**Background**

We are a start-up that makes guide robots for primary schools. Teachers want a friendly cartoon figure, as tall as a child, that leads kindergarten groups along corridors, halts at stations and plays clips there. The first school expects its units next term, so nothing may wait on long-lead tooling. We plan ten robots a year.

**Goals**

- Follow 30 mm magnetic floor tape at 0.2 m/s or more, and climb 1:12 ramps.
- Run four hours on a charge: 24 V, 80 W on average.
- Show a picture at least 190 mm wide.
- Halt for people in the way. If front or back still touches a child, press with no more than 75 N and stop before anything rigid reaches the child.
- Stop at a stair edge.
- Let a teacher on either side stop it with one slap.
- Cost about US$9,000 to build, with all tooling under US$10,000.

**Constraints**

- No wider than 760 mm, to pass 800 mm doorways; 1.1 to 1.4 m tall; able to turn round in a 1.2 m passage.
- No more than 85 kg, so that one adult can push it when it is switched off.
- Upright at a tilt of 15 degrees.
- Withstand 200 N down on a hand, 200 N from a foot on anything low at the front, and 50 N against the chest.
- Indoor use on vinyl and tile, 5 to 35 °C, among children who touch everything.
- One adult must reach the electrics without taking the figure apart.

Our workshop machines, cuts, bends, welds, prints and paints metal and plastics. Suppliers nearby cast, forge, extrude, spin, laminate, mould and form plastics and rubber, wind springs and assemble circuit boards.

**Design reasoning**

**What children and corridors ask**

I take 70 kg as the working mass, or 687 N. A 1:12 ramp needs 57 N, plus about 34 N of rolling drag (5% assumed): 91 N, or 3.4 N m at each of two 150 mm wheels. The harder cases are a child hanging on a hand and a stop that must end within the give of whatever touched the child.

| Choice | Taken | Alternative | Why it loses |
|---|---|---|---|
| Driven wheels | midway between four castors | in the rear castor row | the hands' corners would sweep 1.42 m, not 1.03 m |
| Motors | beside the axles, with belts | in line with them | motor 148 + bearing housing 78 = 226 mm; there is 210 |
| Touch | sliding bars and hands | fixed foam | it would have to crush 27 mm, so be far thicker, with rising force |
| Large shells | formed or bent ABS | injection moulded; laminated | tools exceed the budget; lay-up and sanding on every copy |
| Strength | inner frame | load-bearing shells | every opening would need reinforcing |
| Battery | lead-acid | lithium | dearer; its low weight is no help at floor level |

**Keeping the wheels down on a ramp**

Where level floor meets a 1:12 ramp, the castors, 472 mm apart, bridge the kink and leave the middle up to 9.8 mm high. Each wheel therefore rides on a swing arm, 135 mm from its pivot, that turns 4.3 degrees each way: 10.1 mm. A coil spring of 250 N acts 55 mm from the pivot and gives 102 N at the wheel. The module's own weight brings that to about 190 N, and to about 170 N in the dip.

A 100 W motor gives 0.32 N m. Through 15:1 and a 24:40 belt, with losses, the wheel gets 6.8 N m, twice what the ramp needs. Without the belt it would get 4.3. The drivers hold the wheel to 26 rpm, or 0.204 m/s.

The 20 mm axle runs in a 6003 and a 6004, so the gearhead carries no vehicle weight. If one wheel takes half the robot, 343 N acts 65 mm outside the outer bearing: 22 N m, or 28 MPa in the axle.

**Stopping inside 28 mm**

A safety relay trips at 0.215 m/s. With 46 ms of delay and 2.35 m/s² of grip, the stop takes 9.9 + 9.8 = 20 mm on level floor. Down a 1:12 ramp gravity takes 0.8 m/s² off the braking, and it takes 9.9 + 14.9 = 25 mm. The switches open after 2.3 mm, so a stroke of 28 mm is just enough only while grip stays above 2.3 m/s²; below that it must grow. A trip at 0.25 m/s would need 34. Reverse is held to 0.15 m/s and stops in 12 mm.

The front bar's nose lies 16 mm behind the fingertips, so a wall meets the hands first. Each hand therefore slides over its wrist with the bar's stroke, spring and switch type. One spring gives 7 to 15 N; a bar has two.

Ultrasonic sensors halt the robot at 0.3 m, but the speed does not rely on them. Four floor sensors stand in the corners, 88 mm ahead of trailing castors.

**A figure that children lean on**

The base is a welded frame of 25 x 25 x 2 steel tube. Above it, six aluminium posts of 20 mm profile stand between 5 mm plates; aluminium keeps the upper mass down. The arms bolt through the shell to two crossbars, so a leaning child loads the frame. A ring inside the waist bears on the corner posts and takes a push on the chest.

**Skins and metal for ten a year**

| Pieces | Material | Process and what it asks |
|---|---|---|
| Base cover, hips, chest top, backpack's back | ABS | vacuum formed in hollow tools; draft on the deep ones, rounded edges, routed openings |
| Chest, backpack, door, belt | ABS | cut flat, bent hot |
| Head | PA6 | rotomoulded closed, then routed |
| Arms, hands, ears, console, lid | PA12 | powder printed without tools; hollow pieces need powder exits |
| Chassis | S235 | sawn and laser-cut, jig-welded, powder coated |
| Battery tray | DC01 | laser-cut, bent |
| Swing-arm cheeks | 6061-T6 | laser-cut; each one's seats bored in one set-up |
| Axles | C45 | turned, keyseats milled |
| Posts | 6063-T6 | sawn profile |
| Bumper guides | acetal | milled |

The tooling budget settles this table: the shells need a few forming tools and one rotomould, and the printed pieces need none. The rubber antennas add a small press mould, and the bumpers' rubber an extrusion die. One end plate serves front and rear.

**Power and wiring**

Two 12 V, 20 Ah batteries hold a nominal 480 Wh; four hours at 80 W use 320. They sit low in the chassis. Motors, castors, bearings, display, sensors and relay are bought. The controller is our own board.

Cables rise through a 200 x 316 mm window in the deck to a plate and a shelf of electrics, then through the neck's 40 mm bore. The motor leads have slack for the swing arms. A "push" position of the key releases the brakes with the drives dead.

**Building it and getting back in**

The chassis is welded and coated first, then takes castors, batteries, bench-built drive modules and bumpers. The cover drops over it; hips, torso frame and wired electrics follow, then chest, door, backpack, arms and head.

Electrics and display come out through a door 359 mm wide, locked by one screw from below. A drive module drops out once its pivot pin and spring-rod screw are removed. Its spring stays captive.

**Check against the brief**

- Width: met, 663 of 760 mm, over the hands. Height: met, 1,241 mm over the rubber antennas, within 1,100 to 1,400. Turning: met, 1.03 of 1.2 m.
- Mass: about 70 kg estimated; to be weighed.
- Speed: 0.204 m/s, about as fast as a stop down a ramp allows; to be timed along the tape, since steering slows a wheel: by 4%, and the robot is down to 0.2. If it falls short, preset, trip and stroke must rise together. Tape following: to be tested.
- Ramp: torque met. Grip is about 2 x 170 x 0.43 = 146 N in the dip against 91 N; to be tested.
- Four hours: not shown, since 20 Ah holds at 1 A, not at the 3.3 A drawn, and less at 5 °C. The maker's curves must leave 320 Wh, or the batteries must grow; to be tested on aged batteries.
- Picture: met, about 217 mm against 190.
- Halting for people: to be tested.
- Touch force: each spring ends at 15 N, so that bar and both hands together give 60 and leave 15 for friction and switch levers. Springs that end at 30 N would give 89 with the bar and one hand alone. Down a ramp the stop takes 2.3 + 9.9 + 14.9 = 27 mm of the 28 mm stroke. Both are to be tested, since friction and grip are assumed.
- Nothing rigid first: missed, since the hands touch first and are hard PA12, though sprung; they need soft fronts, which aren't drawn yet. The parts behind are to be tested, since grip is assumed. Against the 27 mm of a stop down a ramp, the key ends 29 mm behind the front bar's nose, the foot lamps 32 and the switch panel 36. The rubber nose is 28 mm long for that; 14 would leave the lamps only 18. The bars are 580 mm long, as wide as the base, since 506 would leave its outer 37 mm bare on each side. A touch at a bar's end tilts it, so that the switch opens after 4.9 mm and the stop takes 30; the skirt is cut back there and leaves 39. The elbow caps are 3 mm thick and stay within the hands' width; at 15 they would stand 11 mm outside.
- Stair edge: to be tested. Just after reversing, a castor can lie only 28 mm behind its sensor, against a 20 mm stop, or 25 down a ramp. After reversing, and after each switch-on, since it may have been pushed backwards, the robot therefore creeps at 0.15 m/s over the first 0.3 m, in which the castors swing round: 12 mm.
- Slap stop: met, with a button on each side of the chest, 9 mm proud of its guard and latching at 5. With the left one alone, a teacher on the right would have to reach round to the low front panel.
- Tilt: castors swung inward leave 160 mm of half-width. With the centre of gravity estimated at 450 mm, it tips at about 20 degrees; to be tested.
- 200 N on a fingertip: the tongue's upper prong, 15 mm thick, takes 251 N x 57 mm / 1125 mm³ = 13 MPa; 10 mm would see 29. Printed PA12 breaks at about 45; to be tested.
- 200 N on the front bar, 10 mm from its end: the nearer rod takes 418 N, which gives about 180 MPa at its clip groove. A foot on the bar's nose adds to that: 418 N x 60 mm / 72 mm³ = 348 MPa. Soft 303 yields at about 190, so the rods are of hard-drawn 316, which yields at about 500 and is hardly magnetic, as the tape sensor close by requires; to be tested, as are the foot lamps and the cover under the same foot.
- 50 N on the chest: carried by ring and posts; to be tested.
- 5 to 35 °C: the cover has room, since it grows about 0.6 mm from middle to boss and its slots allow 2 each way; the rest is to be tested.
- Access: met, through the door: 290 mm between its posts pass the 160 mm board and the 250 mm display.
- Fingers: missed. A pushed hand closes the gap behind it from 33 to 5 mm; a soft gaiter must cover it.
- Cost and tooling: not costed. Lead batteries, few forming tools and printed details serve them.
- Delivery next term: not shown; the toolmakers' dates must be asked before ordering, the rotomould's above all.
- Deep-drawn corners of cover and hips may thin to about 1.5 mm. That stays open: their strength under the 200 N foot must be worked out, and plug assistance or thicker sheet used if it falls short.

**Open points**

- Release waits for the hands' soft fronts and gaiters, and for the tests of touch, stopping, stair edge, tilt and loads, since each guards a child.
- Cost and tooling are still to be summed.

design.py (build123d, millimetres) builds the pieces and their assembly, and ends with product, the parts list, where each made piece names the folder of its shop programs. Its other words: bodies: what moves as one, the first standing still; joins: how the copies of a body hold; joints: a tree, each at 0 in the pose drawn; stops: copies that meet at the end of a range; couples: gears, screws, belts and cables; followers: pushed along until they touch; rolls: how it runs on the floor; springs: their two ends; cables: drawn only; order: each copy with the way it comes from, and how far; show: about six seconds of the product at work; along: threaded on before the wire is fixed; yearly: how many are made in a year; spec: the ratings, loads, sizes and flows of such a product; drives: what moves each axis. Part 1 of 5:

FILE: design.py
"""School guide robot: a rigid cartoon figure on a tape-guided base with two driven wheels. It faces -y; its own left is +x."""
import math
from functools import cache

from build123d import *


SIDES = ENDS = (1, -1)  # left, right; rear, front
CORNERS = [(s, e) for s in SIDES for e in ENDS]

WALL, PRINT_WALL, RIM_R = 4, 3, 8
DRAFT = 1.5  # of the formed shells' walls
LEAN = math.tan(math.radians(DRAFT))
BOND, PLUG_PLAY, ROUTED_R = 0.15, 0.3, 6  # glue line; play round a printed spigot; inside corners of openings
SEAM_TAB, SEAM_BEND = (60, 12, 2), 19  # length, lap on the bent sheet, thickness; the angle that it follows the formed end for
BASE_HALF, BASE_FRONT, BASE_BACK, BASE_BOTTOM, BASE_TOP, BASE_R, BASE_CORNER = 290, -334, 321, 66, 288, 42, 49  # at the skirt's rim; the cover clears the side tubes by 5
TOE_DEPTH, GROOVE_FLOOR, GROOVE_R, GROOVE_BLEND, GROOVE_END = 11, 6, 6, 20, 97  # the groove between the two feet, which runs out over the bumper
BASE_HATCH, HIPS_HATCH = (330, 480), (330, 450)
LAMP_X, GREEN_Z, RED_Z = 171, 161, 113
SONAR_X, SONAR_Z, SONAR_PITCH, SONAR_CAN = (109, 233), 137, 26, 16
SONAR_STAND, SONAR_HOLES = 6, ((-8, -20.5), (8, 20.5))
CONSOLE_HALF, CONSOLE_BOTTOM, CONSOLE_BACK, CONSOLE_POCKET = 97, 183, -285, (156, 88)
PANEL_W, PANEL_H, PANEL_T, PANEL_Y, PANEL_Z, PANEL_LEAN = 186, 116, 2, -319, 241, 22.5
PANEL_SCREWS = [(s * 85, e * 50) for s, e in CORNERS]
CONTROLS = {"ready": (-63, -19), "fault": (-37, -19), "mode": (20, 26), "stop": (62, 26), "key": (-62, 26), "meter": (-9, -19), "start": (56, -19)}
REAR_W, REAR_H, REAR_Z, REAR_BORDER, SOCKET_PROUD = 176, 156, 176, 12, 3
REAR_SCREWS = [(s * (REAR_W / 2 - REAR_BORDER), e * (REAR_H / 2 - REAR_BORDER)) for s, e in CORNERS]
HIPS_HALF, HIPS_DEEP, HIPS_R, HIPS_GIRTH_Z, HIPS_TOP = 242, 257, 35, 447, 460  # the girth holds under the belt's tape
LEG_GROOVE_TOP, LEG_GROOVE_DEPTH, LEG_GROOVE_FLANK = 385, 14, 19
BELT_BOTTOM, BELT_H, BELT_T = 425, 37, 2
BELT_TAPE, PACK_TAPE = (12, 2), (25, 100, 3)  # foam tape takes up the shells' scatter
SIDE_TAPES, TOP_TAPE = ((-60, 785), (197, 700)), (165, 80)  # under the backpack
CHEST_SWELL, CHEST_BOTTOM, CHEST_TOP, CHEST_TOP_R = 6, 462.5, 893, 40
CHEST_SEAM = CHEST_TOP - CHEST_TOP_R
WAIST_T, WAIST_PLAY, WAIST_IN, WAIST_CLEAR = 10, 0.5, 195, (-186, -165)  # the ring inside the waist: its play round the posts, its inner edge, and where that clears the electrical plate
CHEST_TABS, PACK_TABS = (110, 140), (110, (560, 780))  # x of those in the middle, and y or z of those at the sides
CHEST_HALF, CHEST_DEEP, CHEST_R = HIPS_HALF + CHEST_SWELL, HIPS_DEEP + CHEST_SWELL, HIPS_R + CHEST_SWELL
PACK_GAP, PACK_BACK, PACK_BOTTOM, PACK_BOTTOM_R = PACK_TAPE[2], 288, 465, 12
PACK_RISE = WALL + PACK_GAP
PACK_HALF, PACK_TOP = CHEST_HALF + PACK_RISE, CHEST_TOP + PACK_RISE
PACK_STRAP_R, PACK_FRONT, PACK_SLOPE, PACK_NECK_R = 112, -66, 41, 122
PACK_R, PACK_CORNER = CHEST_TOP_R + PACK_RISE, CHEST_R + PACK_RISE
PACK_SEAM = PACK_BACK - PACK_CORNER
PACK_WINDOW = (30, 173, 845, 604)  # front, rear, top, lowest corner
DOOR_HALF, DOOR_GAP, DOOR_TOP, DOOR_BOTTOM, DOOR_T = 179.5, 3.5, 842, 338, 4
DOORWAY_HALF = DOOR_HALF + DOOR_GAP
HINGE_X, HINGE_Y, HINGE_Z, HINGE_W, HINGE_T, HINGE_HOLES, DOOR_SWING = -155, 275, (530, 770), 15, 3, (18, 36), 93.5
CATCH_Z, CATCH_SCREW_Z, CATCH_TOP, CATCH_T, MAGNET_D, MAGNET_T, STRIKE_T = 770, (512, 734), 800, 4, 15, 3, 2
LANDING_Y, LANDING_Z, LANDING_SCREW_Z, LANDING_LAP = PACK_BACK - DOOR_T - 0.5, 830, 815, 13  # behind the door's top and its catch side
DOOR_SCREW_Y, DOOR_INSERT, KEEPER_GAP, KEEPER_T, UNLOCK_TURNS, THREAD_TURNS = 268.5, 8, 2, 6, 10, 24  # a screw from below locks the door
STAY_X, STAY_Z, STAY_EYE, STAY_HOLE, STAY_SAG = 100, 682, 9, 14, 200  # the door's stay cord
SCREEN_Z, SCREEN_W, SCREEN_H = 742, 220, 138
FRAME_W, FRAME_H, FRAME_T, FRAME_SLEEVE, LUG_R, BEZEL_T, BEZEL_INSET, PANE_LAP, PANE_T = 286, 202, 6, 12, 14, 4, 4, 6, 2  # the sleeve ends 8 short of the display's glass
FRAME_SCREWS = [(147, 0), (-147, 0), (0, 104), (0, -104)]
STOP_Y, STOP_Z, GUARD_D, GUARD_H, GUARD_FLOOR = 119, 783, 76, 33, 3  # the mushroom stands 9 proud of the guard, and latches at 5
STOP_TRAVEL, STOP_NECK, STOP_DEEP, FITTING_DEEP, LAMP_DEEP, EAR_LAMP_DEEP = 5, 14, 47, 30, 40, 20

# ---- Arms
SHOULDER_Z, UPPER_ARM, ARM_ANGLE = 802, 216, 40  # the upper arm leans forward from the vertical
ELBOW_Y, ELBOW_Z = -UPPER_ARM * math.sin(math.radians(ARM_ANGLE)), SHOULDER_Z - UPPER_ARM * math.cos(math.radians(ARM_ANGLE))
ARM_IN, ARM_OUT, UPPER_OUT, FOREARM_IN, ARM_EDGE, ARM_END_R = 259, 328, 318, 252, 8, 3  # 4 clear of backpack and chest
SHOULDER_R, SHOULDER_END, UPPER_R, FOREARM_R, FOREARM_L = 76, 68, 69, 74, 109
ARM_BOSS, ARM_SEAT, ARM_BORE, SPIGOT = 34, 268, 26, (44, 100, 12)
WRIST, HAND, HAND_X, HAND_DROP, HAND_R, HAND_HOLE, HOLE_RIM = (72, 134, 33), (85, 166, 112), 289, 3, 16, 25, 2  # wide, high, long
CAP_D, CAP_H, CAP_SLOT = 78, 3, (12, 1.2)  # so thin that the caps stay within the hands' width
CAP_FINGER, CAP_BARB, ARM_WAY = 18, 0.7, ARM_BOSS + 8  # the cap's snap fingers; the boss's hole in the shells
# The hands stand ahead of the bumper and beside it, so each is a bumper too: it slides back over its wrist, with a bar's stroke, spring and switch
TONGUE, TONGUE_TAIL, FORK, WRIST_LAP, SLEEVE_PLAY = (70, 30, 4), 40, (-12, 20, 17), 9, 0.5  # the hand's tongue: high, wide, corner; its fork's slot: from, to, end
CUP_FLOOR, CUP_SEAT, HAND_SPRING_X, HAND_SPRING_POCKET, HAND_INSERT = 4.5, 1.5, -23.5, 17, 10
WRIST_SCREW_X, WRIST_SCREW_SEAT, ARM_CABLE, ARM_CABLE_D = 42, 259, (-11, -46), 12

# ---- Head, about its own middle
HEAD_Z, HEAD_R, HEAD_HALF_H, HEAD_CHEEK = 1051, 276, 149, 266
CROWN_R = HEAD_R - HEAD_HALF_H  # the flat of crown and chin
VISOR_H, VISOR_HALF, VISOR_R, VISOR_CENTRE, VISOR_T, VISOR_FLANK = 38, 247, 277, 13, 2, 25
CAMERA_HOLE, CAMERA_SCREWS = 32, ((-14, -14), (14, 14))
LID_HALF, LID_FRONT, LID_BACK, LID_FRONT_R, LID_BACK_R, LID_GAP = 184, -92, 246, 25, 150, 0.8
LID_EDGE_R = 1  # under the rim, which meets the steep back of the dome at a sharp angle
LID_REAR_SCREW, LID_FRONT_SCREW, LID_SEAT, TAB_D, TAB_T = (236, 34), (97, 142), 5, 56, 9  # radius, and angle from the back
TAG, TAG_Y, TAG_Z, TAG_TILT, TAG_SEAM = (46, 76, 16), 188, 144, 17, 7
EAR_ROOT, EAR_FACE, EAR_ROOT_R, EAR_FACE_R, EAR_EDGE, EAR_SCREW_R, EAR_WAY = 230, 297, 96, 84, 24, 44, 24
EAR_LAMP_X, EAR_LAMP_Y, DOME_D, DOME_H, EAR_BEAD = 279, -92, 104, 19, (7, 2.5)  # the bead round the dome: wide, high
ANTENNA_X, ANTENNA_Z, ANTENNA_STEP, ANTENNA_L = 268, 90, 70, 100
SPEAKER_D, SPEAKER_H = 57, 17

# ---- Chassis
TUBE, TUBE_WALL, PLATE_T, SHEET_T, BEND_R = 25, 2, 5, 2, 2
CASTOR_X, CASTOR_Y, CASTOR_H, CASTOR_D, CASTOR_TRAIL, CASTOR_HOLES = 190, 236, 100, 75, 30, (61.5, 51.5)
CROSS_Y, CROSS_HALF, TOP_HALF, UPRIGHT_X, PLATE_HALF, PLATE_END = 185, 254, 243, 222, 234, 276
CROSS_IN, CROSS_OUT = CROSS_Y - TUBE / 2, CROSS_Y + TUBE / 2
LOWER_Z = CASTOR_H + PLATE_T + TUBE / 2
DECK_Z = BASE_TOP - WALL
UPPER_Z = DECK_Z - SHEET_T - TUBE / 2
DECK_WINDOW, BOSS_X, BOSS_D, BOSS_SPIGOT, BOSS_THREAD, VENT_D, ROD_ACCESS = (200, 316), 190, 18, 12, 18, 4, 17
FUSE_Y, FUSE_TAB = 138, 44  # the main fuse stands on a tab of the deck, near the batteries and behind the door
BOSS_SLOT = (BOSS_D + 0.6, 4)  # four slots that point at the middle centre a shell on the bosses, and let it swell
TIE_X, TIE_Y, TIE_ROW, TIE_PITCH = DECK_WINDOW[0] / 2 + 6, -DECK_WINDOW[1] / 2 - 6, (-110, 10, 110), 20  # slots for cable ties
BATTERY, BATTERY_Y, TRAY_Z, TRAY_END, TRAY_LIP, TRAY_TONGUE, TRAY_TIP = (77, 181, 167), -45, 47, 168, 27, 46, 213
TRAY_T, TRAY_BACK, TRAY_NOTCH, HANGER_W, HANGER_TIP, HANGER_LAP = 3, 78, 18, 30, 118, 40  # the lips end short of the pivot lugs; the rear tongue and its hanger lie between the gearmotors, so that a drive module drops past them
TRAY_SCREWS, HANGER_SCREWS = [(s * 36, -205) for s in SIDES], [(0, 95), (0, 110)]
STRAP_W, STRAP_FOOT, BATTERY_PLAY, PAD, PAD_GAP = 30, 24, 0.2, (24, 160, 6), 4  # sponge pads, squeezed by a third, take up the batteries' tolerance
TRAY_HALF, STRAP_HALF = BATTERY[0] + BATTERY_PLAY / 2 + PAD_GAP, BATTERY[1] / 2 + PAD_GAP
STRAP_SCREWS = [(0, BATTERY_Y + e * (STRAP_HALF + 14)) for e in ENDS]
GUIDE_Y, GUIDE_Z, GUIDE, GUIDE_SCREW_X, BRACKET_HALF, BRACKET_SCREW_Y = 245, 36, (160, 22, 25), 42, 55, 263
READER_Y, READER_Z, CABLE_WAYS, GROMMET_D = 229, 36, ((131, 222), (44, 230)), 18
DROP_X, DROP_Y, DROP_Z, DROP_EAR = 256, 294, 93, 12  # one in each corner, outside the track of every wheel, and 88 or more ahead of it at any angle once the castors trail; just after reversing, only 28
WHEEL_GUARD = (268, 212, 87, 15)  # outer face, returns' ends, half length, height over the floor: it pushes a shoe aside

# ---- Drive
# 15:1 and 40:24. The drivers hold the wheels to 26 rpm, 0.204 m/s, and the safety relay trips at 0.215; in reverse they creep at 0.15.
# With 46 ms of delay and 2.35 m/s2 of grip the robot stops in 18, 20 and 12, and down a 1:12 ramp in 23, 25 and 14. Pushed at a walk of 1.2 m/s, the motors turn at 3800 rpm and give 25 V.
WHEEL_D, WHEEL_W, TRACK = 150, 40, 460
AXLE_Z, WHEEL_IN = WHEEL_D / 2, (TRACK - WHEEL_W) / 2
INNER_CHEEK, OUTER_CHEEK = 93, 166  # their inboard faces
CHEEK_SPAN = OUTER_CHEEK - INNER_CHEEK - PLATE_T
PIVOT_Y, PIVOT_Z, PIVOT_D, SWING = -135, 85, 12, 4.3
LUG_GAP, PIVOT_PLAY, BUSH = 3, 0.05, (14, 20, 1)  # the bush: outside, flange, flange thickness
SHIM, PIN_FLOAT = (18, 12.1, 1.8), 3  # the welded lugs may stray 2 each way: shims, picked from 0.1 to 4, take that up inside them, and the pin's float outside
LUG_X = (INNER_CHEEK - LUG_GAP - PLATE_T, OUTER_CHEEK + PLATE_T + LUG_GAP)
PIVOT_SPAN = LUG_X[1] + PLATE_T - LUG_X[0] + PIN_FLOAT
MOTOR_Y, MOTOR_Z, MOTOR_SQUARE, MOTOR_OFFSET, MOTOR_PCD, MOTOR_SHAFT, MOTOR_PILOT, MOTOR_SLIDE, MOTOR_L = 114, 110, 90, 18, 104, 15, 40, 4, 148
MOTOR_HOLES = [(s * MOTOR_PCD / math.sqrt(8), MOTOR_OFFSET + e * MOTOR_PCD / math.sqrt(8)) for s, e in CORNERS]
KEYWAYS = {15: (5, 2.3, 2), 20: (6, 2.8, 2.5)}  # DIN 6885 by bore: width, depth in the hub, the key's height over the shaft
AXLE_D, AXLE_PLAY, AXLE_START, AXLE_COLLAR, KEY, KEY_SEAT = 20, 0.02, 90, 26, (6, 25), 3.5
INNER_BEARING, OUTER_BEARING = (17, 22.8, 35, 10), (AXLE_D, 27, 42, 12)  # 6003 and 6004: bore, inner ring, outside, width
BEARING_FIT, END_FLOAT, CIRCLIP = 0.01, 0.2, (16.2, 1, 2.3, 3.8)  # k5 on the axle and H7 in the housing; DIN 471 17: groove, thickness, back, lugs
HOUSING_D, HOUSING_PILOT, HOUSING_BORE, HOUSING_FLANGE, HOUSING_PCD, HOUSING_EDGE, PILOT_PLAY = 74, 48, 32, 12, 62, 0.5, 0.04
HOUSING_L, HOUSING_SCREWS = CHEEK_SPAN + 2 * PLATE_T, [(s * HOUSING_PCD / math.sqrt(8), e * HOUSING_PCD / math.sqrt(8)) for s, e in CORNERS]
PULLEY_X, PULLEY_L, PULLEY_HUB, BELT_PITCH, BELT_TEETH, DRIVE_BELT_W = 176, 28, 8, 5, 80, 15  # HTD 5M
AXLE_TEETH, AXLE_HUB, MOTOR_TEETH, MOTOR_HUB, MOTOR_FLANGE = 40, 40, 24, 30, 44  # only the motor's pulley has flanges
AXLE_PITCH_R, MOTOR_PITCH_R = (teeth * BELT_PITCH / (2 * math.pi) for teeth in (AXLE_TEETH, MOTOR_TEETH))
BELT_SPAN, BELT_SLOPE = math.hypot(MOTOR_Y, MOTOR_Z - AXLE_Z), math.degrees(math.atan2(MOTOR_Z - AXLE_Z, MOTOR_Y))
SPACER, BELT_GUARD, GUARD_SCREWS = (30, 20.2), (7, 1, 37.5, 2), ((56, 11), (56, -11))  # the guard: room round the pitch line, from and to the cheek, wall
KEY_X = (PULLEY_X + PULLEY_L / 2, TRACK / 2)
SPRING_X, SPRING_Y, BLOCK_W, BLOCK_H, BLOCK_SHIFT = INNER_CHEEK + PLATE_T + CHEEK_SPAN / 2, -80, 60, 30, -10
BLOCK_SCREWS, BLOCK_DOWELS = ([(BLOCK_SHIFT + 22 * e, 7 * e * up) for e in ENDS] for up in (1, -1))  # set wide, since the overhung wheel twists the arm
DOWEL_L, DOWEL_PRESS, DOWEL_SLIP, BLOCK_THREAD, BLOCK_HOLE, SPRING_SEAT = 16, 5.97, 6.05, 14, 20, (34, 4)
ROD_BUSH, ROD_SPIGOT, ROD_LAND, ROD_CROWN = (14, 17, 2), (12, 3.6), 17, 2  # the bush's waist, mouths and flange; the rod's spigot in the rail, and the land that it rocks on
ROD_CUSHION = (16, 12, 2)  # a rubber washer round the spigot, inside the rail, squeezed by a fifth
ROD_D, STEM_D, BUFFER_D, BUFFER_BORE, BUFFER_T, BUFFER_GAP, WASHER_D, WASHER_T = 20, 12, 22, 11.6, 6, 5, 34, 3
ROD_HEAD, STEM_THREAD, SEAT_Z = 5, 34, BLOCK_H / 2 - SPRING_SEAT[1] + ROD_BUSH[2]
ROD_TOP, STEM_TOP, STEM_END = UPPER_Z - TUBE / 2 - ROD_HEAD, SEAT_Z + BUFFER_GAP + BUFFER_T, -BLOCK_H / 2 - BUFFER_GAP - BUFFER_T
WHEEL_SPRING = {"wire": 4, "outer": 32, "active_coils": 12, "free_length": 180, "fitted_length": ROD_TOP - PIVOT_Z - SEAT_Z}  # 250 N; free, it is 13 shorter than its rod

# ---- Bumpers
# A wall in front meets the hands first. Lamps, switch panel and key end 29 or more behind the front bar's nose. Behind, nothing but the bar stands more than 4 proud of the cover.
BUMPER_L, BUMPER_Z, BUMPER_H, BUMPER_PROUD, BUMPER_NOSE, BUMPER_TRAVEL, CARRIER = 580, 78, 24, 43, 28, 28, (20, 16)
SKIRT_PLAY = (11, 4)  # the skirt's notch from the pushed-in bar's back and its top
SLIDER_X, SLIDER_D, SLIDER_BORE, SLIDER_TIP, SLIDER_CAM = 88, 12, 12.1, 109.5, (3, 4)  # the cam's rise and length
BAR_PIN, BAR_PIN_AT, BAR_PIN_SLOT, ROD_END, ROD_POCKET = 6, 7, (6.1, 1.5), 12.5, (17, 14)  # from the bar's back; slots and pockets let it tilt in plan only
GUIDE_BLOCK, GUIDE_LUG, GUIDE_WINDOW, GUIDE_SCREWS = (48, 80, 35), 12, 28, ((-19, -39), (19, -39), (-19, -69))
SLIDER_CLIP, SLIDER_WASHER = (9, 18.5, 1.1), (24, 13, 2.5)  # DIN 6799 9 and ISO 7089 M12
SWITCH_OFF, SWITCH_AHEAD = 14.6, 12.5  # a switch's middle from its cam's flank and tip
SWITCH_AT, SWITCH_PAD = (SLIDER_D / 2 + SWITCH_OFF, SWITCH_AHEAD - SLIDER_TIP), (11, 31, -113)
SWITCH_BODY, SWITCH_HOLES, SWITCH_HINGE, SWITCH_SWING, SWITCH_PILOT = (27.8, 15.9, 10.3), ((-11.1, 5.15), (11.1, -5.15)), (-11.5, 8.2), 6.8, 2.3  # V3 microswitch
BUMPER_Y = {e: face + BUMPER_PROUD - BUMPER_NOSE - CARRIER[1] for e, face in ((1, BASE_BACK), (-1, -BASE_FRONT))}  # from the middle to the carrier's back
BLOCK_Y = {e: y - BUMPER_TRAVEL for e, y in BUMPER_Y.items()}  # to the guide blocks' faces, which end the stroke
BUMPER_SPRING = {"wire": 1, "outer": 16, "active_coils": 11, "free_length": 78, "fitted_length": GUIDE_BLOCK[1] - 2 * GUIDE_LUG - SLIDER_CLIP[2] - SLIDER_WASHER[2]}  # 7 N, and 15 pushed in

# ---- Torso frame
POST, POST_X, POST_Y, DOOR_POST_Y, SLOT_LIP, SLOT_DEEP = 20, 220, 203, 228, 1.8, 6.3  # 20 x 20 profile with 5 mm slots
SLOT_W, TIP_HOLE = 5.2, 5.1  # each screw's tip goes on through its slot nut into a cross hole, which sets its height
SHELL_WASHER, PILLAR = (44, BOSS_D + 0.5, 6), 20
FOOT_Z = BASE_TOP + WALL + SHELL_WASHER[2] - 1
POST_FOOT = FOOT_Z + PLATE_T
CAP_PLATE_Z = CHEST_TOP - WALL - PILLAR - PLATE_T
POST_L = CAP_PLATE_Z - POST_FOOT
CORNER_POSTS, DOOR_POSTS = [(s * POST_X, e * POST_Y) for s, e in CORNERS], [(s * HINGE_X, DOOR_POST_Y) for s in SIDES]
POSTS = CORNER_POSTS + DOOR_POSTS
SIDE_IN = POST_X + POST / 2
SIDE_SCREWS = [(-POST_Y, 625), (-POST_Y, 835), (POST_Y, 735), (POST_Y, 835)]
BAR_D, BAR_SPIGOT, BAR_THREAD, POST_THREAD = 22, 16, 24, 14
NECK_D, NECK_BORE, NECK_PCD, NECK_PILOT, NECK_WAIST, NECK_FLANGE, NECK_SPIGOT, FOAM = 120, 40, 100, 56, 80, 11, 5, (236, 200, 13)
NECK_H = HEAD_Z - HEAD_HALF_H - CAP_PLATE_Z - PLATE_T
PILLARS = [(s * 60, e * 60) for s, e in CORNERS]
RACK_Z, RACK_H, RACK_SCREW_Z, FOLD, RACK_FOLD_HALF = 455, 270, 105, 14, BOSS_X - 15  # the folds end short of the foot plate's screws
DISPLAY, DISPLAY_PLATE_H, DISPLAY_PLATE_T, DISPLAY_SCREW_Z, VESA = (250, 165, 30), 130, 3, 40, 75
SHELF_Z, SHELF_DEEP, SHELF_FLANGE, SHELF_SCREW_Z = 600, 150, 50, (20, 40)
# Bought electrical units: length, width and height, and their places on the electrical plate or the shelf
UNITS = {"Motor driver": (96, 61, 28), "Contactor": (60, 48, 46), "Safety relay": (90, 70, 46), "Converter": (74, 74, 32), "Fuse block": (100, 60, 32), "Brake chopper": (70, 50, 25),
         "Media player": (115, 110, 35), "Amplifier": (90, 70, 26)}
RACK_UNITS = [("Motor driver", -127, -85), ("Motor driver", 127, -85), ("Contactor", 0, -88), ("Safety relay", -128, 3), ("Converter", 136, 10), ("Fuse block", 0, -22), ("Brake chopper", -142, 85)]
SHELF_UNITS = [("Media player", 75, -80), ("Amplifier", -85, -80)]
TERMINAL_Z = 14
UNIT_EAR, BOARD, BOARD_AT, BOARD_STAND, STANDOFF_D = 7, (160, 100, 1.6), 68, 10, 4.2
BOARD_HOLES = [(s * (BOARD[0] / 2 - 5), e * (BOARD[1] / 2 - 5)) for s, e in CORNERS]
BOARD_PLUGS = {"sonar 1": (-60, -41), "sonar 2": (-44, -41), "guide": (-15, -41), "lamps": (0, -41), "reader": (15, -41), "sonar 3": (44, -41), "sonar 4": (60, -41),
               "driver 1": (-58, 41), "relay": (-39, 41), "player": (-22, 41), "panel": (-5, 41), "ears": (12, 41), "driver 2": (30, 41), "supply": (56, 41)}

PITCH = {3: 0.5, 4: 0.7, 5: 0.8, 6: 1, 8: 1.25, 10: 1.5}
TAP_DRILL = {3: 2.5, 4: 3.3, 5: 4.2, 6: 5, 8: 6.8, 10: 8.5}
CLEAR = {3: 3.4, 4: 4.5, 5: 5.5, 6: 6.6, 8: 9, 10: 11}
CLINCH = {4: (5.4, 7.9, 2), 6: (8.7, 11, 4)}  # shank, body, height
UP, DOWN = (Align.CENTER, Align.CENTER, Align.MIN), (Align.CENTER, Align.CENTER, Align.MAX)
PLAN, SIDE, FACE = Plane.XY, Plane.YZ, Plane.XZ  # offsets run along +z, +x and -y


# ---- Sketches and features that many pieces share

def sin(degrees):
    return math.sin(math.radians(degrees))


def cos(degrees):
    return math.cos(math.radians(degrees))


def circle_of(diameter, count, start=0):
    return [(diameter / 2 * cos(start + k * 360 / count), diameter / 2 * sin(start + k * 360 / count)) for k in range(count)]


def shifted(points, by):
    return [(x + by[0], y + by[1]) for x, y in points]


def rect(w, h, r=0, at=(0, 0)):
    with BuildSketch() as sketch:
        with Locations(at):
            RectangleRounded(w, h, r) if r else Rectangle(w, h)
    return sketch.sketch


def discs(d, points=((0, 0),)):
    with BuildSketch() as sketch:
        with Locations(*points):
            Circle(d / 2)
    return sketch.sketch


def slot(w, travel, angle, at):
    with BuildSketch() as sketch:
        with Locations(at):
            SlotCenterToCenter(travel, w, rotation=angle)
    return sketch.sketch


def outline(*corners):
    """A polygon; a third number rounds that corner."""
    points = [c[:2] for c in corners]
    turn = sum(a[0] * b[1] - a[1] * b[0] for a, b in zip(points, points[1:] + points[:1]))
    with BuildSketch() as sketch:
        Polygon(*(points if turn > 0 else points[::-1]), align=None)
        for x, y, r in [c for c in corners if len(c) > 2 and c[2]]:
            fillet(sketch.vertices().sort_by_distance((x, y, 0))[0], r)
    return sketch.sketch


def mirrored(*half):
    """A polygon from the corners of its right half."""
    return outline(*half, *[(-c[0], *c[1:]) for c in half[::-1]])


def bent_strip(t, r, *points):
    """The section of a sheet that is bent square at each inner point; the sheet lies to the left of the line."""
    ways = [(Vector(b) - Vector(a)).normalized() for a, b in zip(points, points[1:])]
    lefts = [Vector(-w.Y, w.X) * t for w in ways]
    shifts = [lefts[0], *(a + b for a, b in zip(lefts, lefts[1:])), lefts[-1]]
    turns = [0, *(a.cross(b).Z for a, b in zip(ways, ways[1:])), 0]
    near = [(*p, turn and r + t * (turn > 0)) for p, turn in zip(points, turns)]
    far = [(p[0] + s.X, p[1] + s.Y, turn and r + t * (turn < 0)) for p, s, turn in zip(points, shifts, turns)]
    return outline(*near, *far[::-1])


def pad(plane, sketch, start, end, mode=Mode.ADD):
    extrude(plane.offset(start) * sketch, amount=end - start, dir=plane.z_dir, mode=mode)


def cut(plane, sketch, start, end):
    pad(plane, sketch, start, end, Mode.SUBTRACT)


def keep(plane, sketch, start=-1500, end=1500):
    pad(plane, sketch, start, end, Mode.INTERSECT)


def ring(outer, inner, height):
    pad(PLAN, discs(outer), 0, height)
    cut(PLAN, discs(inner), 0, height)


def turned(*corners, mode=Mode.ADD):
    """Revolves (radius, z) corners about z."""
    revolve((FACE * outline(*corners)).faces(), Axis.Z, mode=mode)


def drilled(d, depth):
    Cylinder(d / 2, depth, align=DOWN, mode=Mode.SUBTRACT)


def tapped(d, depth):
    drilled(d, depth)
    drilled(TAP_DRILL[d], depth + 3 * PITCH[d])


def countersunk(d, depth):
    drilled(CLEAR[d], depth)
    Cone(0, 1.12 * d, 1.12 * d, align=DOWN, mode=Mode.SUBTRACT)


def outward(s, x, y, z, turn=0):
    """A place on the left (1) or right (-1) side whose z points away from the middle and whose y points up."""
    return Plane((s * x, y, z), (0, s, 0), (s, 0, 0)).location * Rot(0, 0, turn)


def inward(s, x, y, z):
    return outward(-s, -x, y, z)


def forward(x, y, z):
    return Plane((x, y, z), (1, 0, 0), (0, -1, 0)).location


def rearward(x, y, z):
    return Plane((x, y, z), (-1, 0, 0), (0, 1, 0)).location


def downward(x, y, z):
    return Pos(x, y, z) * Rot(180, 0, 0)


def end(e):
    """Turns what is drawn for the rear (1) to the front (-1)."""
    return Rot(0, 0, 90 - 90 * e)


def edgewise(s, x, t):
    """A flat piece, drawn as seen from the left, with its inboard face at x on either side."""
    return outward(1, x if s > 0 else -x - t, 0, 0)


# ---- Base cover and what it carries. The shells keep the robot's own heights; "inset" gives a shell's inner surface.

def rounded_block(half, front, back, bottom, top, corner, top_r, bottom_r, inset):
    with BuildPart() as block:
        pad(PLAN, rect(2 * (half - inset), back - front - 2 * inset, corner - inset, (0, (front + back) / 2)), bottom + inset, top - inset)
        fillet(block.edges().group_by(Axis.Z)[-1], top_r - inset)
        fillet(block.edges().group_by(Axis.Z)[0], bottom_r - inset)
    return block.part


def shell(outer, inner, openings):
    with BuildPart() as part:
        add(outer)
        add(inner, mode=Mode.SUBTRACT)
        for opening in openings.values():
            cut(*opening)
    return part.part


def formed_block(rim, half, front, back, corner, depth, edge_r, inset):
    """Its sizes hold in the rim's plane; the walls lean in from there to the floor."""
    wall = inset / cos(DRAFT)
    with BuildPart() as block:
        extrude(rim * rect(2 * (half - wall), back - front - 2 * wall, corner - wall, (0, (front + back) / 2)), amount=depth - inset, taper=DRAFT)
        fillet(block.edges().group_by(Axis(rim.origin, rim.z_dir))[-1], edge_r - inset)
    return block.part


def base_wall(e, z):
    """The y of the cover's rear (1) or front (-1) face at that height."""
    return (BASE_BACK if e > 0 else BASE_FRONT) - e * (z - BASE_BOTTOM) * LEAN


def on_base(e, x, z):
    """A place on that face, z along its normal."""
    return (rearward if e > 0 else forward)(x, base_wall(e, z), z) * Rot(-DRAFT, 0, 0)


@cache
def base_body(inset=0):
    half = GROOVE_FLOOR / 2 + inset * math.tan(math.radians(22.5))
    rim, toe = half + TOE_DEPTH, GROOVE_END - inset * math.sqrt(2)
    with BuildPart() as groove:
        with BuildLine(SIDE) as path:
            FilletPolyline(*[(base_wall(e, z), z) for e, z in ((-1, 0), (-1, BASE_TOP), (1, BASE_TOP), (1, 0))], radius=BASE_R)
        start = Plane(Pos(0, base_wall(-1, 0), 0) * Rot(-DRAFT, 0, 0))
        sweep(start * mirrored((half, inset + TOE_DEPTH, GROOVE_R + inset), (rim, inset, GROOVE_BLEND - inset), (rim + 12, inset), (rim + 12, -2)), path=path.wire())
        for e in ENDS:
            y = base_wall(e, GROOVE_END)
            cut(SIDE, outline((y + e * 8, -5), (y + e * 8, toe - 8), (y - e * 20, toe + 20), (y - e * 20, -5)), -50, 50)
        ends = groove.faces().sort_by(Axis.Z)[:2].edges()
        fillet([edge for edge in ends if abs(edge.center().X) < rim + 11 and edge.length < 2 * rim], WALL + inset)
    with BuildPart() as body:
        add(formed_block(PLAN.offset(BASE_BOTTOM), BASE_HALF, BASE_FRONT, BASE_BACK, BASE_CORNER, BASE_TOP - BASE_BOTTOM, BASE_R, inset))
        add(groove.part, mode=Mode.SUBTRACT)
    return body.part


def console_notches(inset=0):
    """The console's notch in the cover, seen from above and from the front."""
    w, r = 2 * (CONSOLE_HALF - inset), ROUTED_R + 1 - inset
    return rect(w, 80, r, (0, CONSOLE_BACK - inset - 40)), rect(w, 130, r, (0, CONSOLE_BOTTOM + inset + 65))


def bumper_notch(e):
    """Seen from the side: it runs round both corners, behind the bar's ends."""
    top, back, out = BUMPER_Z + BUMPER_H / 2 + SKIRT_PLAY[1], e * (BLOCK_Y[e] - SKIRT_PLAY[0]), e * (BLOCK_Y[e] + 60)
    return outline((back, 0), (back, top, ROUTED_R), (out, top), (out, 0))


def rear_hatch():
    return rect(REAR_W - 4 * REAR_BORDER, REAR_H - 4 * REAR_BORDER, 10, (0, REAR_Z))


BOSSES = [(s * BOSS_X, e * CROSS_Y) for s, e in CORNERS]
LAMPS = [(s * LAMP_X, z) for z in (GREEN_Z, RED_Z) for s in SIDES]
SONARS = [s * x for s in SIDES for x in SONAR_X]
SONAR_CANS = [(x, SONAR_Z + e * SONAR_PITCH / 2) for x in SONARS for e in ENDS]


def boss_slots():
    return Sketch() + [slot(*BOSS_SLOT, math.degrees(math.atan2(y, x)), (x, y)) for x, y in BOSSES]


def base_openings():
    from_above, from_front = console_notches()
    front, rear = (-BASE_FRONT - 12, -BASE_FRONT + 1), (-BASE_BACK - 1, -BASE_BACK + 12)
    return {
        "hatch": (PLAN, rect(*BASE_HATCH, 20), BASE_TOP - 20, BASE_TOP + 1),
        "boss slots": (PLAN, boss_slots(), BASE_TOP - 10, BASE_TOP + 1),
        "console notch, top": (PLAN, from_above, BASE_TOP - BASE_R - 4, BASE_TOP + 1),
        "console notch, front": (FACE, from_front, -BASE_FRONT - 24, -BASE_FRONT + 1),
        "lamp holes": (FACE, discs(22.3, LAMPS), *front),
        "sonar holes": (FACE, discs(SONAR_CAN + 0.5, SONAR_CANS), *front),
        "front bumper notch": (SIDE, bumper_notch(-1), -BASE_HALF - 1, BASE_HALF + 1),
        "rear bumper notch": (SIDE, bumper_notch(1), -BASE_HALF - 1, BASE_HALF + 1),
        "rear hatch": (FACE, rear_hatch(), -BASE_BACK - 1, -BASE_BACK + 24),
        "rear screw holes": (FACE, discs(CLEAR[4], shifted(REAR_SCREWS, (0, REAR_Z))), *rear),
    }


def make_base_cover():
    return shell(base_body(), base_body(WALL), base_openings())


PANEL = Pos(0, PANEL_Y, PANEL_Z) * Rot(90 - PANEL_LEAN, 0, 0)  # the switch panel's face


def make_console():
    seat, chin = Plane(PANEL).offset(-PANEL_T), base_wall(-1, CONSOLE_BOTTOM)
    with BuildPart() as console:
        pad(SIDE, outline((chin, CONSOLE_BOTTOM), (base_wall(-1, BASE_TOP), BASE_TOP, BASE_R), (CONSOLE_BACK, BASE_TOP), (CONSOLE_BACK, BASE_TOP - 20), (chin + 18, CONSOLE_BOTTOM)), -CONSOLE_HALF, CONSOLE_HALF)
        pad(seat, rect(2 * CONSOLE_HALF, PANEL_H + 4), -16, 0)
        from_above, from_front = console_notches(BOND)
        keep(PLAN, from_above)
        keep(FACE, from_front)
        cut(seat, rect(PANEL_W + 1, 2 * PANEL_H), 0, 40)
        cut(seat, rect(*CONSOLE_POCKET, 6), -60, 1)
        cut(seat, discs(5, PANEL_SCREWS), -10, 1)  # heat-set inserts
    return console.part


def make_switch_panel():
    with BuildPart() as panel:
        pad(PLAN, rect(PANEL_W, PANEL_H, 4), -PANEL_T, 0)
        cut(PLAN, discs(16.2, CONTROLS.values()), -PANEL_T, 0)  # 16 mm panel fittings
        cut(PLAN, discs(CLEAR[4], PANEL_SCREWS), -PANEL_T, 0)
    return panel.part


def make_rear_plate():
    with BuildPart() as plate:
        pad(PLAN, rect(REAR_W, REAR_H, 6), 0, SHEET_T)
        cut(PLAN, discs(22.3), 0, SHEET_T)  # charging socket
        cut(PLAN, discs(CLEAR[4], REAR_SCREWS), 0, SHEET_T)
    return plate.part


def make_sonar_holder():
    with BuildPart() as holder:
        pad(PLAN, rect(22, 52, 3), 0, SONAR_STAND)
        cut(PLAN, discs(SONAR_CAN + 0.5, [(0, e * SONAR_PITCH / 2) for e in ENDS]), 0, SONAR_STAND)
        cut(PLAN, discs(1.7, SONAR_HOLES), 0, SONAR_STAND)
    return holder.part


# ---- Torso

def leg_groove(e, inset=0):
    """The crease between the legs, behind (1) or in front (-1)."""
    slope = LEG_GROOVE_FLANK / LEG_GROOVE_DEPTH
    floor, grow = HIPS_DEEP - LEG_GROOVE_DEPTH - inset, inset * math.tan(math.atan(1 / slope) / 2)
    half, top, face, out = GROOVE_FLOOR / 2 + grow, LEG_GROOVE_TOP - LEG_GROOVE_FLANK + grow, e * (HIPS_DEEP - inset), e * (HIPS_DEEP + 1)
    flank = [(0, e * floor, GROOVE_R + inset), (LEG_GROOVE_FLANK, face, GROOVE_BLEND - inset), (LEG_GROOVE_FLANK + 10, face, 0), (LEG_GROOVE_FLANK + 10, out, 0)]
    with BuildPart() as groove:
        pad(PLAN, mirrored(*[(half + u, y, r) for u, y, r in flank]), BASE_TOP - 5, HIPS_TOP)
        keep(SIDE, outline((e * floor, 0), *[(y, top + u, r) for u, y, r in flank], (out, 0)))
    return groove.part.rotate(Axis((0, e * HIPS_DEEP, HIPS_GIRTH_Z), (1, 0, 0)), -e * DRAFT)


@cache
def hips_body(inset=0):
    flare = (HIPS_TOP - HIPS_GIRTH_Z) * LEAN
    with BuildPart() as body:
        add(formed_block(Plane(downward(0, 0, HIPS_TOP)), HIPS_HALF + flare, -HIPS_DEEP - flare, HIPS_DEEP + flare, HIPS_R + flare, HIPS_TOP - BASE_TOP, RIM_R, inset))
        for e in ENDS:
            add(leg_groove(e, inset), mode=Mode.SUBTRACT)
    return body.part


def waist(inset=0):
    return rect(2 * (HIPS_HALF - inset), 2 * (HIPS_DEEP - inset), HIPS_R - inset)


def doorway():
    bottom, top = DOOR_BOTTOM - DOOR_GAP, DOOR_TOP + DOOR_GAP
    return rect(2 * DOORWAY_HALF, top - bottom, ROUTED_R + 1, (0, (bottom + top) / 2))


def hips_openings():
    floor = (BASE_TOP - 1, BASE_TOP + RIM_R)
    return {
        "hatch": (PLAN, rect(*HIPS_HATCH, 20), *floor),
        "boss slots": (PLAN, boss_slots(), *floor),
        "doorway": (FACE, doorway(), -HIPS_DEEP - 1, -HIPS_DEEP + 25),
    }


def make_hips():
    return shell(hips_body(), hips_body(WALL), hips_openings())


def round_hips(gap, t):
    x, y = HIPS_HALF + gap, HIPS_DEEP + gap
    return bent_strip(t, HIPS_R + gap, (DOORWAY_HALF, y), (x, y), (x, -y), (-x, -y), (-x, y), (-DOORWAY_HALF, y))


def make_belt():
    """It covers the hips' rim, up to the chest."""
    with BuildPart() as belt:
        pad(PLAN, round_hips(BELT_TAPE[1], BELT_T), 0, BELT_H)
    return belt.part


def make_belt_tape():
    with BuildPart() as tape:
        pad(PLAN, round_hips(0, BELT_TAPE[1]), 0, BELT_TAPE[0])
    return tape.part


def make_door_belt():
    with BuildPart() as belt:
        pad(PLAN, rect(2 * DOOR_HALF, BELT_H, 2), 0, BELT_TAPE[1] + BELT_T)
    return belt.part


def make_waist_ring():
    """It is bonded on the hips' rim and inside the chest's, and its notches bear on the four corner posts."""
    gap = CHEST_SWELL - WALL - BOND
    x, y, r, tail = HIPS_HALF + gap, HIPS_DEEP + gap, HIPS_R + gap, DOORWAY_HALF + 3
    side, far, near = SIDE_IN + WAIST_PLAY, POST_Y + POST / 2 + WAIST_PLAY, POST_Y - POST / 2 - WAIST_PLAY
    with BuildPart() as plate:
        pad(PLAN, mirrored((x, -y, r), (x, y, r), (tail, y), (tail, far, 5), (side, far, 1.5), (side, near, 1.5), (WAIST_IN, near, 5),
                           (WAIST_IN, WAIST_CLEAR[1], 10), (side, WAIST_CLEAR[0], 5), (side, -far, 1.5)), 0, WAIST_T)
    return plate.part


def make_seam_tab():
    """It is bonded behind a seam between a bent sheet (-y) and a formed end; z = 0 is their inner face."""
    length, lap, t = SEAM_TAB
    with BuildPart() as tab:
        pad(PLAN, rect(length, lap, 0, (0, -lap / 2)), -BOND - t, -BOND)
        revolve(tab.faces().sort_by(Axis.Y)[-1], Axis((0, 0, WALL - CHEST_TOP_R), (-1, 0, 0)), SEAM_BEND)
    return tab.part


def screen_hole():
    return rect(SCREEN_W + 2 * PRINT_WALL + 1, SCREEN_H + 2 * PRINT_WALL + 1, ROUTED_R, (0, SCREEN_Z))


ARM_AXES = [(0, SHOULDER_Z), (ELBOW_Y, ELBOW_Z)]


def make_chest():
    """One sheet round the front and the sides, open at the doorway."""
    with BuildPart() as chest:
        pad(PLAN, round_hips(CHEST_SWELL - WALL, WALL), CHEST_BOTTOM, CHEST_SEAM - BOND)
        cut(FACE, screen_hole() + discs(CLEAR[3], shifted(FRAME_SCREWS, (0, SCREEN_Z))), 0, CHEST_DEEP)
        cut(SIDE, discs(ARM_WAY, ARM_AXES) + discs(ARM_CABLE_D, shifted([ARM_CABLE], ARM_AXES[1])), -CHEST_HALF, CHEST_HALF)
        cut(SIDE, discs(22.3, [(STOP_Y, STOP_Z)]), -CHEST_HALF, CHEST_HALF)
    return chest.part


@cache
def chest_top_body(inset=0):
    with BuildPart() as body:
        pad(PLAN, waist(inset - CHEST_SWELL), CHEST_SEAM - 10, CHEST_TOP - inset)
        fillet(body.edges().group_by(Axis.Z)[-1], CHEST_TOP_R - inset)
        split(bisect_by=PLAN.offset(CHEST_SEAM))
    return body.part


def chest_top_openings():
    top = (CHEST_TOP - 6, CHEST_TOP + 0.5)
    return {"neck hole": (PLAN, discs(NECK_D + 2), *top), "pillar holes": (PLAN, discs(CLEAR[5], PILLARS), *top)}


def make_chest_top():
    return shell(chest_top_body(), chest_top_body(WALL), chest_top_openings())


@cache
def pack_back_body(inset=0):
    with BuildPart() as body:
        pad(PLAN, rect(2 * (PACK_HALF - inset), 2 * (PACK_BACK - inset), PACK_CORNER - inset), BELT_BOTTOM, PACK_TOP - inset)
        split(bisect_by=Plane(Pos(0, PACK_BACK, PACK_BOTTOM) * Rot(DRAFT, 0, 0)).offset(inset))
        fillet(body.edges().group_by(Axis.Z)[-1], PACK_R - inset)
        fillet(body.faces().sort_by(Axis.Z)[0].edges(), PACK_BOTTOM_R - inset)
        split(bisect_by=FACE.offset(-PACK_SEAM), keep=Keep.BOTTOM)
    return body.part


def pack_side():
    """The backpack's flat side: its strap runs round the shoulder and down to the belt."""
    slope = math.tan(math.radians(PACK_SLOPE))
    heel = lambda y: (y, PACK_BOTTOM + (PACK_SEAM - y) * slope)
    with BuildSketch() as side:
        add(outline((*heel(PACK_SEAM), 4), (PACK_SEAM, CHEST_SEAM), (PACK_FRONT, CHEST_SEAM), heel(PACK_FRONT)))
        add(discs(2 * PACK_STRAP_R, ARM_AXES[:1]))
        add(outline(heel(-150), heel(100), (-150, PACK_BOTTOM)), mode=Mode.SUBTRACT)
        add(rect(4 * PACK_STRAP_R, PACK_STRAP_R, 0, (0, CHEST_SEAM + PACK_STRAP_R / 2)), mode=Mode.SUBTRACT)
    return side.sketch


def pack_bend():
    """The left bend from side to top; across it the front edge runs back evenly from the strap to PACK_FRONT."""
    strap, axis = -math.sqrt(PACK_STRAP_R ** 2 - (CHEST_SEAM - SHOULDER_Z) ** 2), (PACK_HALF - PACK_R, CHEST_SEAM)
    with BuildPart() as bend:
        pad(FACE, (discs(2 * PACK_R, [axis]) - discs(2 * (PACK_R - WALL), [axis])) & rect(PACK_R, PACK_R, 0, (axis[0] + PACK_R / 2, axis[1] + PACK_R / 2)), -PACK_SEAM, PACK_STRAP_R)
        loft([Pos(axis[0], strap + (PACK_FRONT - strap) * angle / 90, axis[1]) * Rot(0, -angle, 0) * rect(20, 70, 0, (PACK_R, -35)) for angle in range(-15, 106, 15)], mode=Mode.SUBTRACT)
    return bend.part


def pack_window():
    front, rear, top, tip = PACK_WINDOW
    return outline((front, top, 10), (rear, top, 16), (rear, tip - 8, 10), (front, tip - 8 + (rear - front) * math.tan(math.radians(PACK_SLOPE)), 10))


def pack_back_openings():
    return {
        "mouth": (PLAN, waist(-CHEST_SWELL - PACK_GAP - 0.1), PACK_BOTTOM - 2, PACK_BOTTOM + PACK_BOTTOM_R + 1),
        "doorway": (FACE, doorway(), -PACK_BACK - 0.5, -CHEST_DEEP + 5),
    }


def make_backpack_back():
    return shell(pack_back_body(), pack_back_body(WALL), pack_back_openings())


def make_backpack():
    """One sheet over the chest's top and down both sides."""
    with BuildPart() as pack:
        pad(SIDE, pack_side() - pack_window() - discs(ARM_WAY, ARM_AXES[:1]), PACK_HALF - WALL, PACK_HALF)
        add(pack_bend())
        mirror(about=SIDE)
        pad(PLAN, rect(2 * (PACK_HALF - PACK_R), PACK_SEAM - PACK_FRONT, 0, (0, (PACK_SEAM + PACK_FRONT) / 2)) - discs(2 * PACK_NECK_R), PACK_TOP - WALL, PACK_TOP)
        split(bisect_by=FACE.offset(BOND - PACK_SEAM))
    return pack.part


def make_backpack_tape():
    with BuildPart() as tape:
        pad(PLAN, rect(*PACK_TAPE[:2]), 0, PACK_TAPE[2])
    return tape.part


DOOR_SCREW_AT, DOOR_BOSS_TOP = (-HINGE_X, DOOR_SCREW_Y), PACK_BOTTOM + DOOR_T + DOOR_INSERT


def make_door():
    with BuildPart() as door:
        pad(SIDE, bent_strip(DOOR_T, PACK_BOTTOM_R - DOOR_T, (HIPS_DEEP + 3, PACK_BOTTOM), (PACK_BACK, PACK_BOTTOM), (PACK_BACK, DOOR_TOP)), -DOOR_HALF, DOOR_HALF)
        fillet(door.edges().filter_by(Axis.Y).group_by(Axis.Z)[-1], ROUTED_R + 1 - DOOR_GAP)
        cut(PLAN, discs(CLEAR[4], [DOOR_SCREW_AT]), PACK_BOTTOM, PACK_BOTTOM + DOOR_T)
    return door.part


def make_door_skirt():
    """The door's lower part, flush with the hips; its ledge is bonded on the door's return."""
    ledge = PACK_BOTTOM + DOOR_T
    with BuildPart() as skirt:
        add(shell(hips_body(), hips_body(WALL), {}))
        keep(FACE, rect(2 * DOOR_HALF, 200, ROUTED_R + 1 - DOOR_GAP, (0, DOOR_BOTTOM + 100)), -PACK_BACK, 0)
        extrude(skirt.faces().sort_by(Axis.Z)[-1], amount=ledge + WALL - HIPS_TOP)
        pad(FACE, rect(2 * DOOR_HALF, WALL, 0, (0, ledge + WALL / 2)), PACK_BOTTOM_R - PACK_BACK, -HIPS_DEEP)
        pad(PLAN, discs(11, [DOOR_SCREW_AT]), ledge, DOOR_BOSS_TOP)
        cut(PLAN, discs(5, [DOOR_SCREW_AT]), ledge, DOOR_BOSS_TOP)  # heat-set insert
    return skirt.part


HINGE_REACH = HINGE_Y - DOOR_POST_Y - POST / 2

def make_hinge_arm():
    with BuildPart() as arm:
        pad(SIDE, bent_strip(HINGE_T, HINGE_T + 1, (HINGE_W, 0), (-HINGE_REACH, 0), (-HINGE_REACH, -HINGE_HOLES[1] - 9)), -HINGE_W / 2, HINGE_W / 2)
        keep(PLAN, discs(HINGE_W) + rect(HINGE_W, 2 * HINGE_REACH, 0, (0, -HINGE_REACH)))
        cut(PLAN, discs(5.3), -HINGE_T, 0)
        cut(FACE, discs(CLEAR[5], [(0, -z) for z in HINGE_HOLES]), HINGE_REACH - HINGE_T, HINGE_REACH)
    return arm.part


def make_door_lug():
    back = PACK_BACK - DOOR_T - HINGE_Y
    with BuildPart() as lug:
        pad(PLAN, outline((-7, back), (-7, -7, 6), (8, -7, 6), (45, back - 4), (45, back)), 0, 30)
        cut(PLAN, discs(5.1), 0, 12)
    return lug.part


def make_catch_block():
    """The jamb: its lip lands the door's edge, its pillar holds the magnet, and its floor takes the door screw. z = 0 lies on the post, y = 0 at the magnet."""
    face, half = DOOR_POST_Y + POST / 2, POST / 2
    reach, lip, edge = PACK_BACK - DOOR_T - STRIKE_T - face, LANDING_Y - face, -DOOR_HALF - HINGE_X + 1.5
    floor, keeper = DOOR_BOSS_TOP + KEEPER_GAP - CATCH_Z, DOOR_SCREW_Y - face
    with BuildPart() as block:
        pad(FACE, outline((half, 0), (half, CATCH_T), (-half, CATCH_T, 2), (-half, lip), (edge, lip), (edge, lip - CATCH_T), (-half - CATCH_T, lip - CATCH_T, 2), (-half - CATCH_T, 0)), CATCH_Z - CATCH_TOP, -floor)
        pad(FACE, outline((half, 0), (half, keeper + 8, 6), (-half, keeper + 8), (-half, 0)), -floor - KEEPER_T, -floor)
        pad(PLAN, discs(POST - 1) + rect(half, POST - 1, 0, (-half / 2, 0)), CATCH_T, reach - 0.5)
        cut(PLAN, discs(MAGNET_D + 0.2), reach - MAGNET_T, reach)
        cut(PLAN, discs(CLEAR[5], [(0, z - CATCH_Z) for z in CATCH_SCREW_Z]), 0, CATCH_T)
        cut(FACE, discs(5.5, [(0, keeper)]), -floor - KEEPER_T, -floor)
        cut(SIDE, discs(5, [(STAY_Z - CATCH_Z, STAY_HOLE)]), -half - CATCH_T, -half)  # for the stay cord
    return block.part


def make_door_landing():
    """A Z across both door posts, behind the door's top edge; its lip ends short of the hinges."""
    face, low, left, right = DOOR_POST_Y + POST / 2, LANDING_SCREW_Z - 9, HINGE_X - POST / 2, DOOR_HALF - 1.5
    with BuildPart() as landing:
        pad(SIDE, bent_strip(SHEET_T, BEND_R, (LANDING_Y - SHEET_T, LANDING_Z + LANDING_LAP - SHEET_T), (LANDING_Y - SHEET_T, LANDING_Z), (face, LANDING_Z), (face, low)), HINGE_X + POST, right)
        pad(FACE, rect(2 * POST, 16, 0, (left + POST, low + 8)), -face - SHEET_T, -face)
        cut(FACE, discs(CLEAR[5], [(x, LANDING_SCREW_Z) for x, _ in DOOR_POSTS]), -face - SHEET_T, -face)
    return landing.part


def make_stay_eye():
    with BuildPart() as eye:
        pad(PLAN, rect(30, 30, 4), 0, PRINT_WALL)
        pad(FACE, mirrored((8, 0), (8, STAY_EYE + 7, 7)), -4, 4)
        cut(FACE, discs(5, [(0, STAY_EYE)]), -4, 4)
    return eye.part


def make_strike():
    with BuildPart() as strike:
        pad(PLAN, rect(POST - 2, 40, 4), 0, STRIKE_T)
    return strike.part


def make_screen_frame():
    with BuildPart() as frame:
        pad(PLAN, rect(FRAME_W, FRAME_H, 12), 0, FRAME_T)
        pad(PLAN, discs(2 * LUG_R, FRAME_SCREWS), 0, FRAME_T)
        chamfer(frame.faces().sort_by(Axis.Z)[-1].edges(), 1.5)
        pad(PLAN, rect(SCREEN_W + 2 * PRINT_WALL, SCREEN_H + 2 * PRINT_WALL, ROUTED_R), -FRAME_SLEEVE, 0)
        cut(PLAN, rect(SCREEN_W, SCREEN_H, 3), -FRAME_SLEEVE, FRAME_T)
        cut(PLAN, rect(SCREEN_W + 2 * PANE_LAP + 1, SCREEN_H + 2 * PANE_LAP + 1, 3), FRAME_T - PANE_T, FRAME_T)
        cut(PLAN, discs(CLEAR[3], FRAME_SCREWS), 0, FRAME_T)
    return frame.part


def make_screen_pane():
    with BuildPart() as pane:
        pad(PLAN, rect(SCREEN_W + 2 * PANE_LAP, SCREEN_H + 2 * PANE_LAP, 3), 0, PANE_T)
    return pane.part


def make_bezel():
    """It shuts the pane into the screen frame."""
    with BuildPart() as bezel:
        pad(PLAN, rect(FRAME_W - 2 * BEZEL_INSET, FRAME_H - 2 * BEZEL_INSET, 8), 0, BEZEL_T)
        cut(PLAN, rect(SCREEN_W, SCREEN_H, 3), 0, BEZEL_T)
        fillet(bezel.edges().group_by(Axis.Z)[-1], 2)
    return bezel.part


def make_stop_guard():
    r = GUARD_D / 2
    with BuildPart() as guard:
        turned((11.2, 0), (r, 0, 1), (r - 2, GUARD_H, 1), (r - 5, GUARD_H, 1), (r - 4, GUARD_FLOOR, 2), (11.2, GUARD_FLOOR))
        cut(FACE, mirrored((13, 14, 6), (24, GUARD_H + 1)), -r - 1, r + 1)  # finger gaps
    return guard.part


# ---- Arms. z points outward and is counted from the robot's middle.

def tongue(r, length, inset=0):
    """Round about the origin, and cut square at x = length."""
    with BuildSketch() as sketch:
        Circle(r - inset)
        add(rect(length - inset, 2 * (r - inset), 0, ((length - inset) / 2, 0)))
        add(rect(4 * r, 4 * r, 0, (length - inset + 2 * r, 0)), mode=Mode.SUBTRACT)
    return sketch.sketch


def limb(r, length, inner, outer, inset=0, end_r=0):
    with BuildPart() as block:
        pad(PLAN, tongue(r, length, inset), inner + inset, outer - inset)
        rim = block.edges().group_by(Axis.Z)[-1] + block.edges().group_by(Axis.Z)[0]
        fillet([e for e in rim if e.center().X < length - inset - 0.1], ARM_EDGE - inset)
        if end_r > inset:
            fillet(block.faces().sort_by(Axis.X)[-1].edges(), end_r - inset)
    return block.part


def bolt_boss():
    """It passes through the shells and seats on the frame's side plate; the bolt's head lies deep inside."""
    with BuildPart() as boss:
        turned((0, SIDE_IN + PLATE_T), (ARM_BOSS / 2 - 1, SIDE_IN + PLATE_T), (ARM_BOSS / 2, SIDE_IN + PLATE_T + 1), (ARM_BOSS / 2, ARM_OUT - 1), (0, ARM_OUT - 1))
    return boss.part


def bolt_way():
    cut(PLAN, discs(CLEAR[10]), 0, ARM_SEAT)
    r, groove, barb = ARM_BORE / 2, ARM_BORE / 2 + CAP_BARB + PLUG_PLAY, ARM_OUT - CAP_FINGER
    turned((0, ARM_SEAT), (r, ARM_SEAT), (r, barb - 5), (groove, barb - 4), (groove, barb - 0.5), (r, barb), (r, ARM_OUT - 1), (r + 1, ARM_OUT), (0, ARM_OUT), mode=Mode.SUBTRACT)


def spigot(grow=0, at=(0, 0)):
    return rect(SPIGOT[1] + 2 * grow, SPIGOT[0] + 2 * grow, 8 + grow, at)


def socket(plane, at):
    """A collar behind the wall in that plane, which takes a spigot."""
    pad(plane, spigot(PLUG_PLAY + PRINT_WALL, at), -SPIGOT[2], 0)
    cut(plane, spigot(PLUG_PLAY, at), -SPIGOT[2], 0)


UPPER_MID = (0, (ARM_IN + UPPER_OUT) / 2)
WRIST_SCREWS = [(SPIGOT[2] / 2 - FOREARM_L, e * WRIST_SCREW_X) for e in ENDS]  # in the forearm's inboard face


def make_shoulder():
    with BuildPart() as shoulder:
        add(limb(SHOULDER_R, SHOULDER_END, ARM_IN, ARM_OUT, end_r=ARM_END_R))
        add(limb(SHOULDER_R, SHOULDER_END, ARM_IN, ARM_OUT, PRINT_WALL), mode=Mode.SUBTRACT)
        add(bolt_boss())
        bolt_way()
        socket(SIDE.offset(SHOULDER_END), UPPER_MID)
    return shoulder.part


def make_left_arm():
    """Upper arm and forearm as one, about the elbow; the forearm points along -x."""
    upper, fore, reach = Rot(0, 0, 90 - ARM_ANGLE), Rot(0, 0, 180), UPPER_ARM - SHOULDER_END
    top = Plane(upper * SIDE.offset(reach).location)
    with BuildPart() as arm:
        for inset, mode in ((0, Mode.ADD), (PRINT_WALL, Mode.SUBTRACT)):
            add(upper * limb(UPPER_R, reach, ARM_IN, UPPER_OUT, inset), mode=mode)
            add(fore * limb(FOREARM_R, FOREARM_L, FOREARM_IN, ARM_OUT, inset, ARM_END_R), mode=mode)
        add(bolt_boss())
        bolt_way()
        pad(top, spigot(0, UPPER_MID), 0, SPIGOT[2])
        chamfer(arm.faces().sort_by(Axis((0, 0, 0), top.z_dir))[-1].edges(), 1)
        cut(top, spigot(-PRINT_WALL, UPPER_MID), -PRINT_WALL - 1, SPIGOT[2])
        pad(PLAN, discs(SPIGOT[2] - 1, WRIST_SCREWS), FOREARM_IN + PRINT_WALL, HAND_X)
        socket(Plane(fore * SIDE.offset(FOREARM_L).location), (0, HAND_X))
        cut(PLAN, discs(CLEAR[4], WRIST_SCREWS), FOREARM_IN, HAND_X)
        cut(PLAN, discs(8, WRIST_SCREWS), FOREARM_IN, WRIST_SCREW_SEAT)
        cut(PLAN, discs(ARM_CABLE_D, [ARM_CABLE]), FOREARM_IN, FOREARM_IN + PRINT_WALL)
    return arm.part


def make_right_arm():
    with BuildPart() as arm:
        add(make_left_arm())
        mirror(about=SIDE, mode=Mode.REPLACE)
    return arm.part


CUP = TONGUE_TAIL + BUMPER_TRAVEL  # from the forearm's end back to the floor that ends the hand's stroke
HAND_SEAT = BUMPER_SPRING["fitted_length"] - CUP - CUP_SEAT
HAND_SWITCH = Plane((FORK[1] - SWITCH_OFF, TONGUE[1] / 2 + PLUG_PLAY, SWITCH_AHEAD - TONGUE_TAIL), (0, 0, -1), (0, -1, 0))  # in the wrist


def tongue_section(grow=0):
    return rect(TONGUE[0] + 2 * grow, TONGUE[1] + 2 * grow, TONGUE[2] + grow)
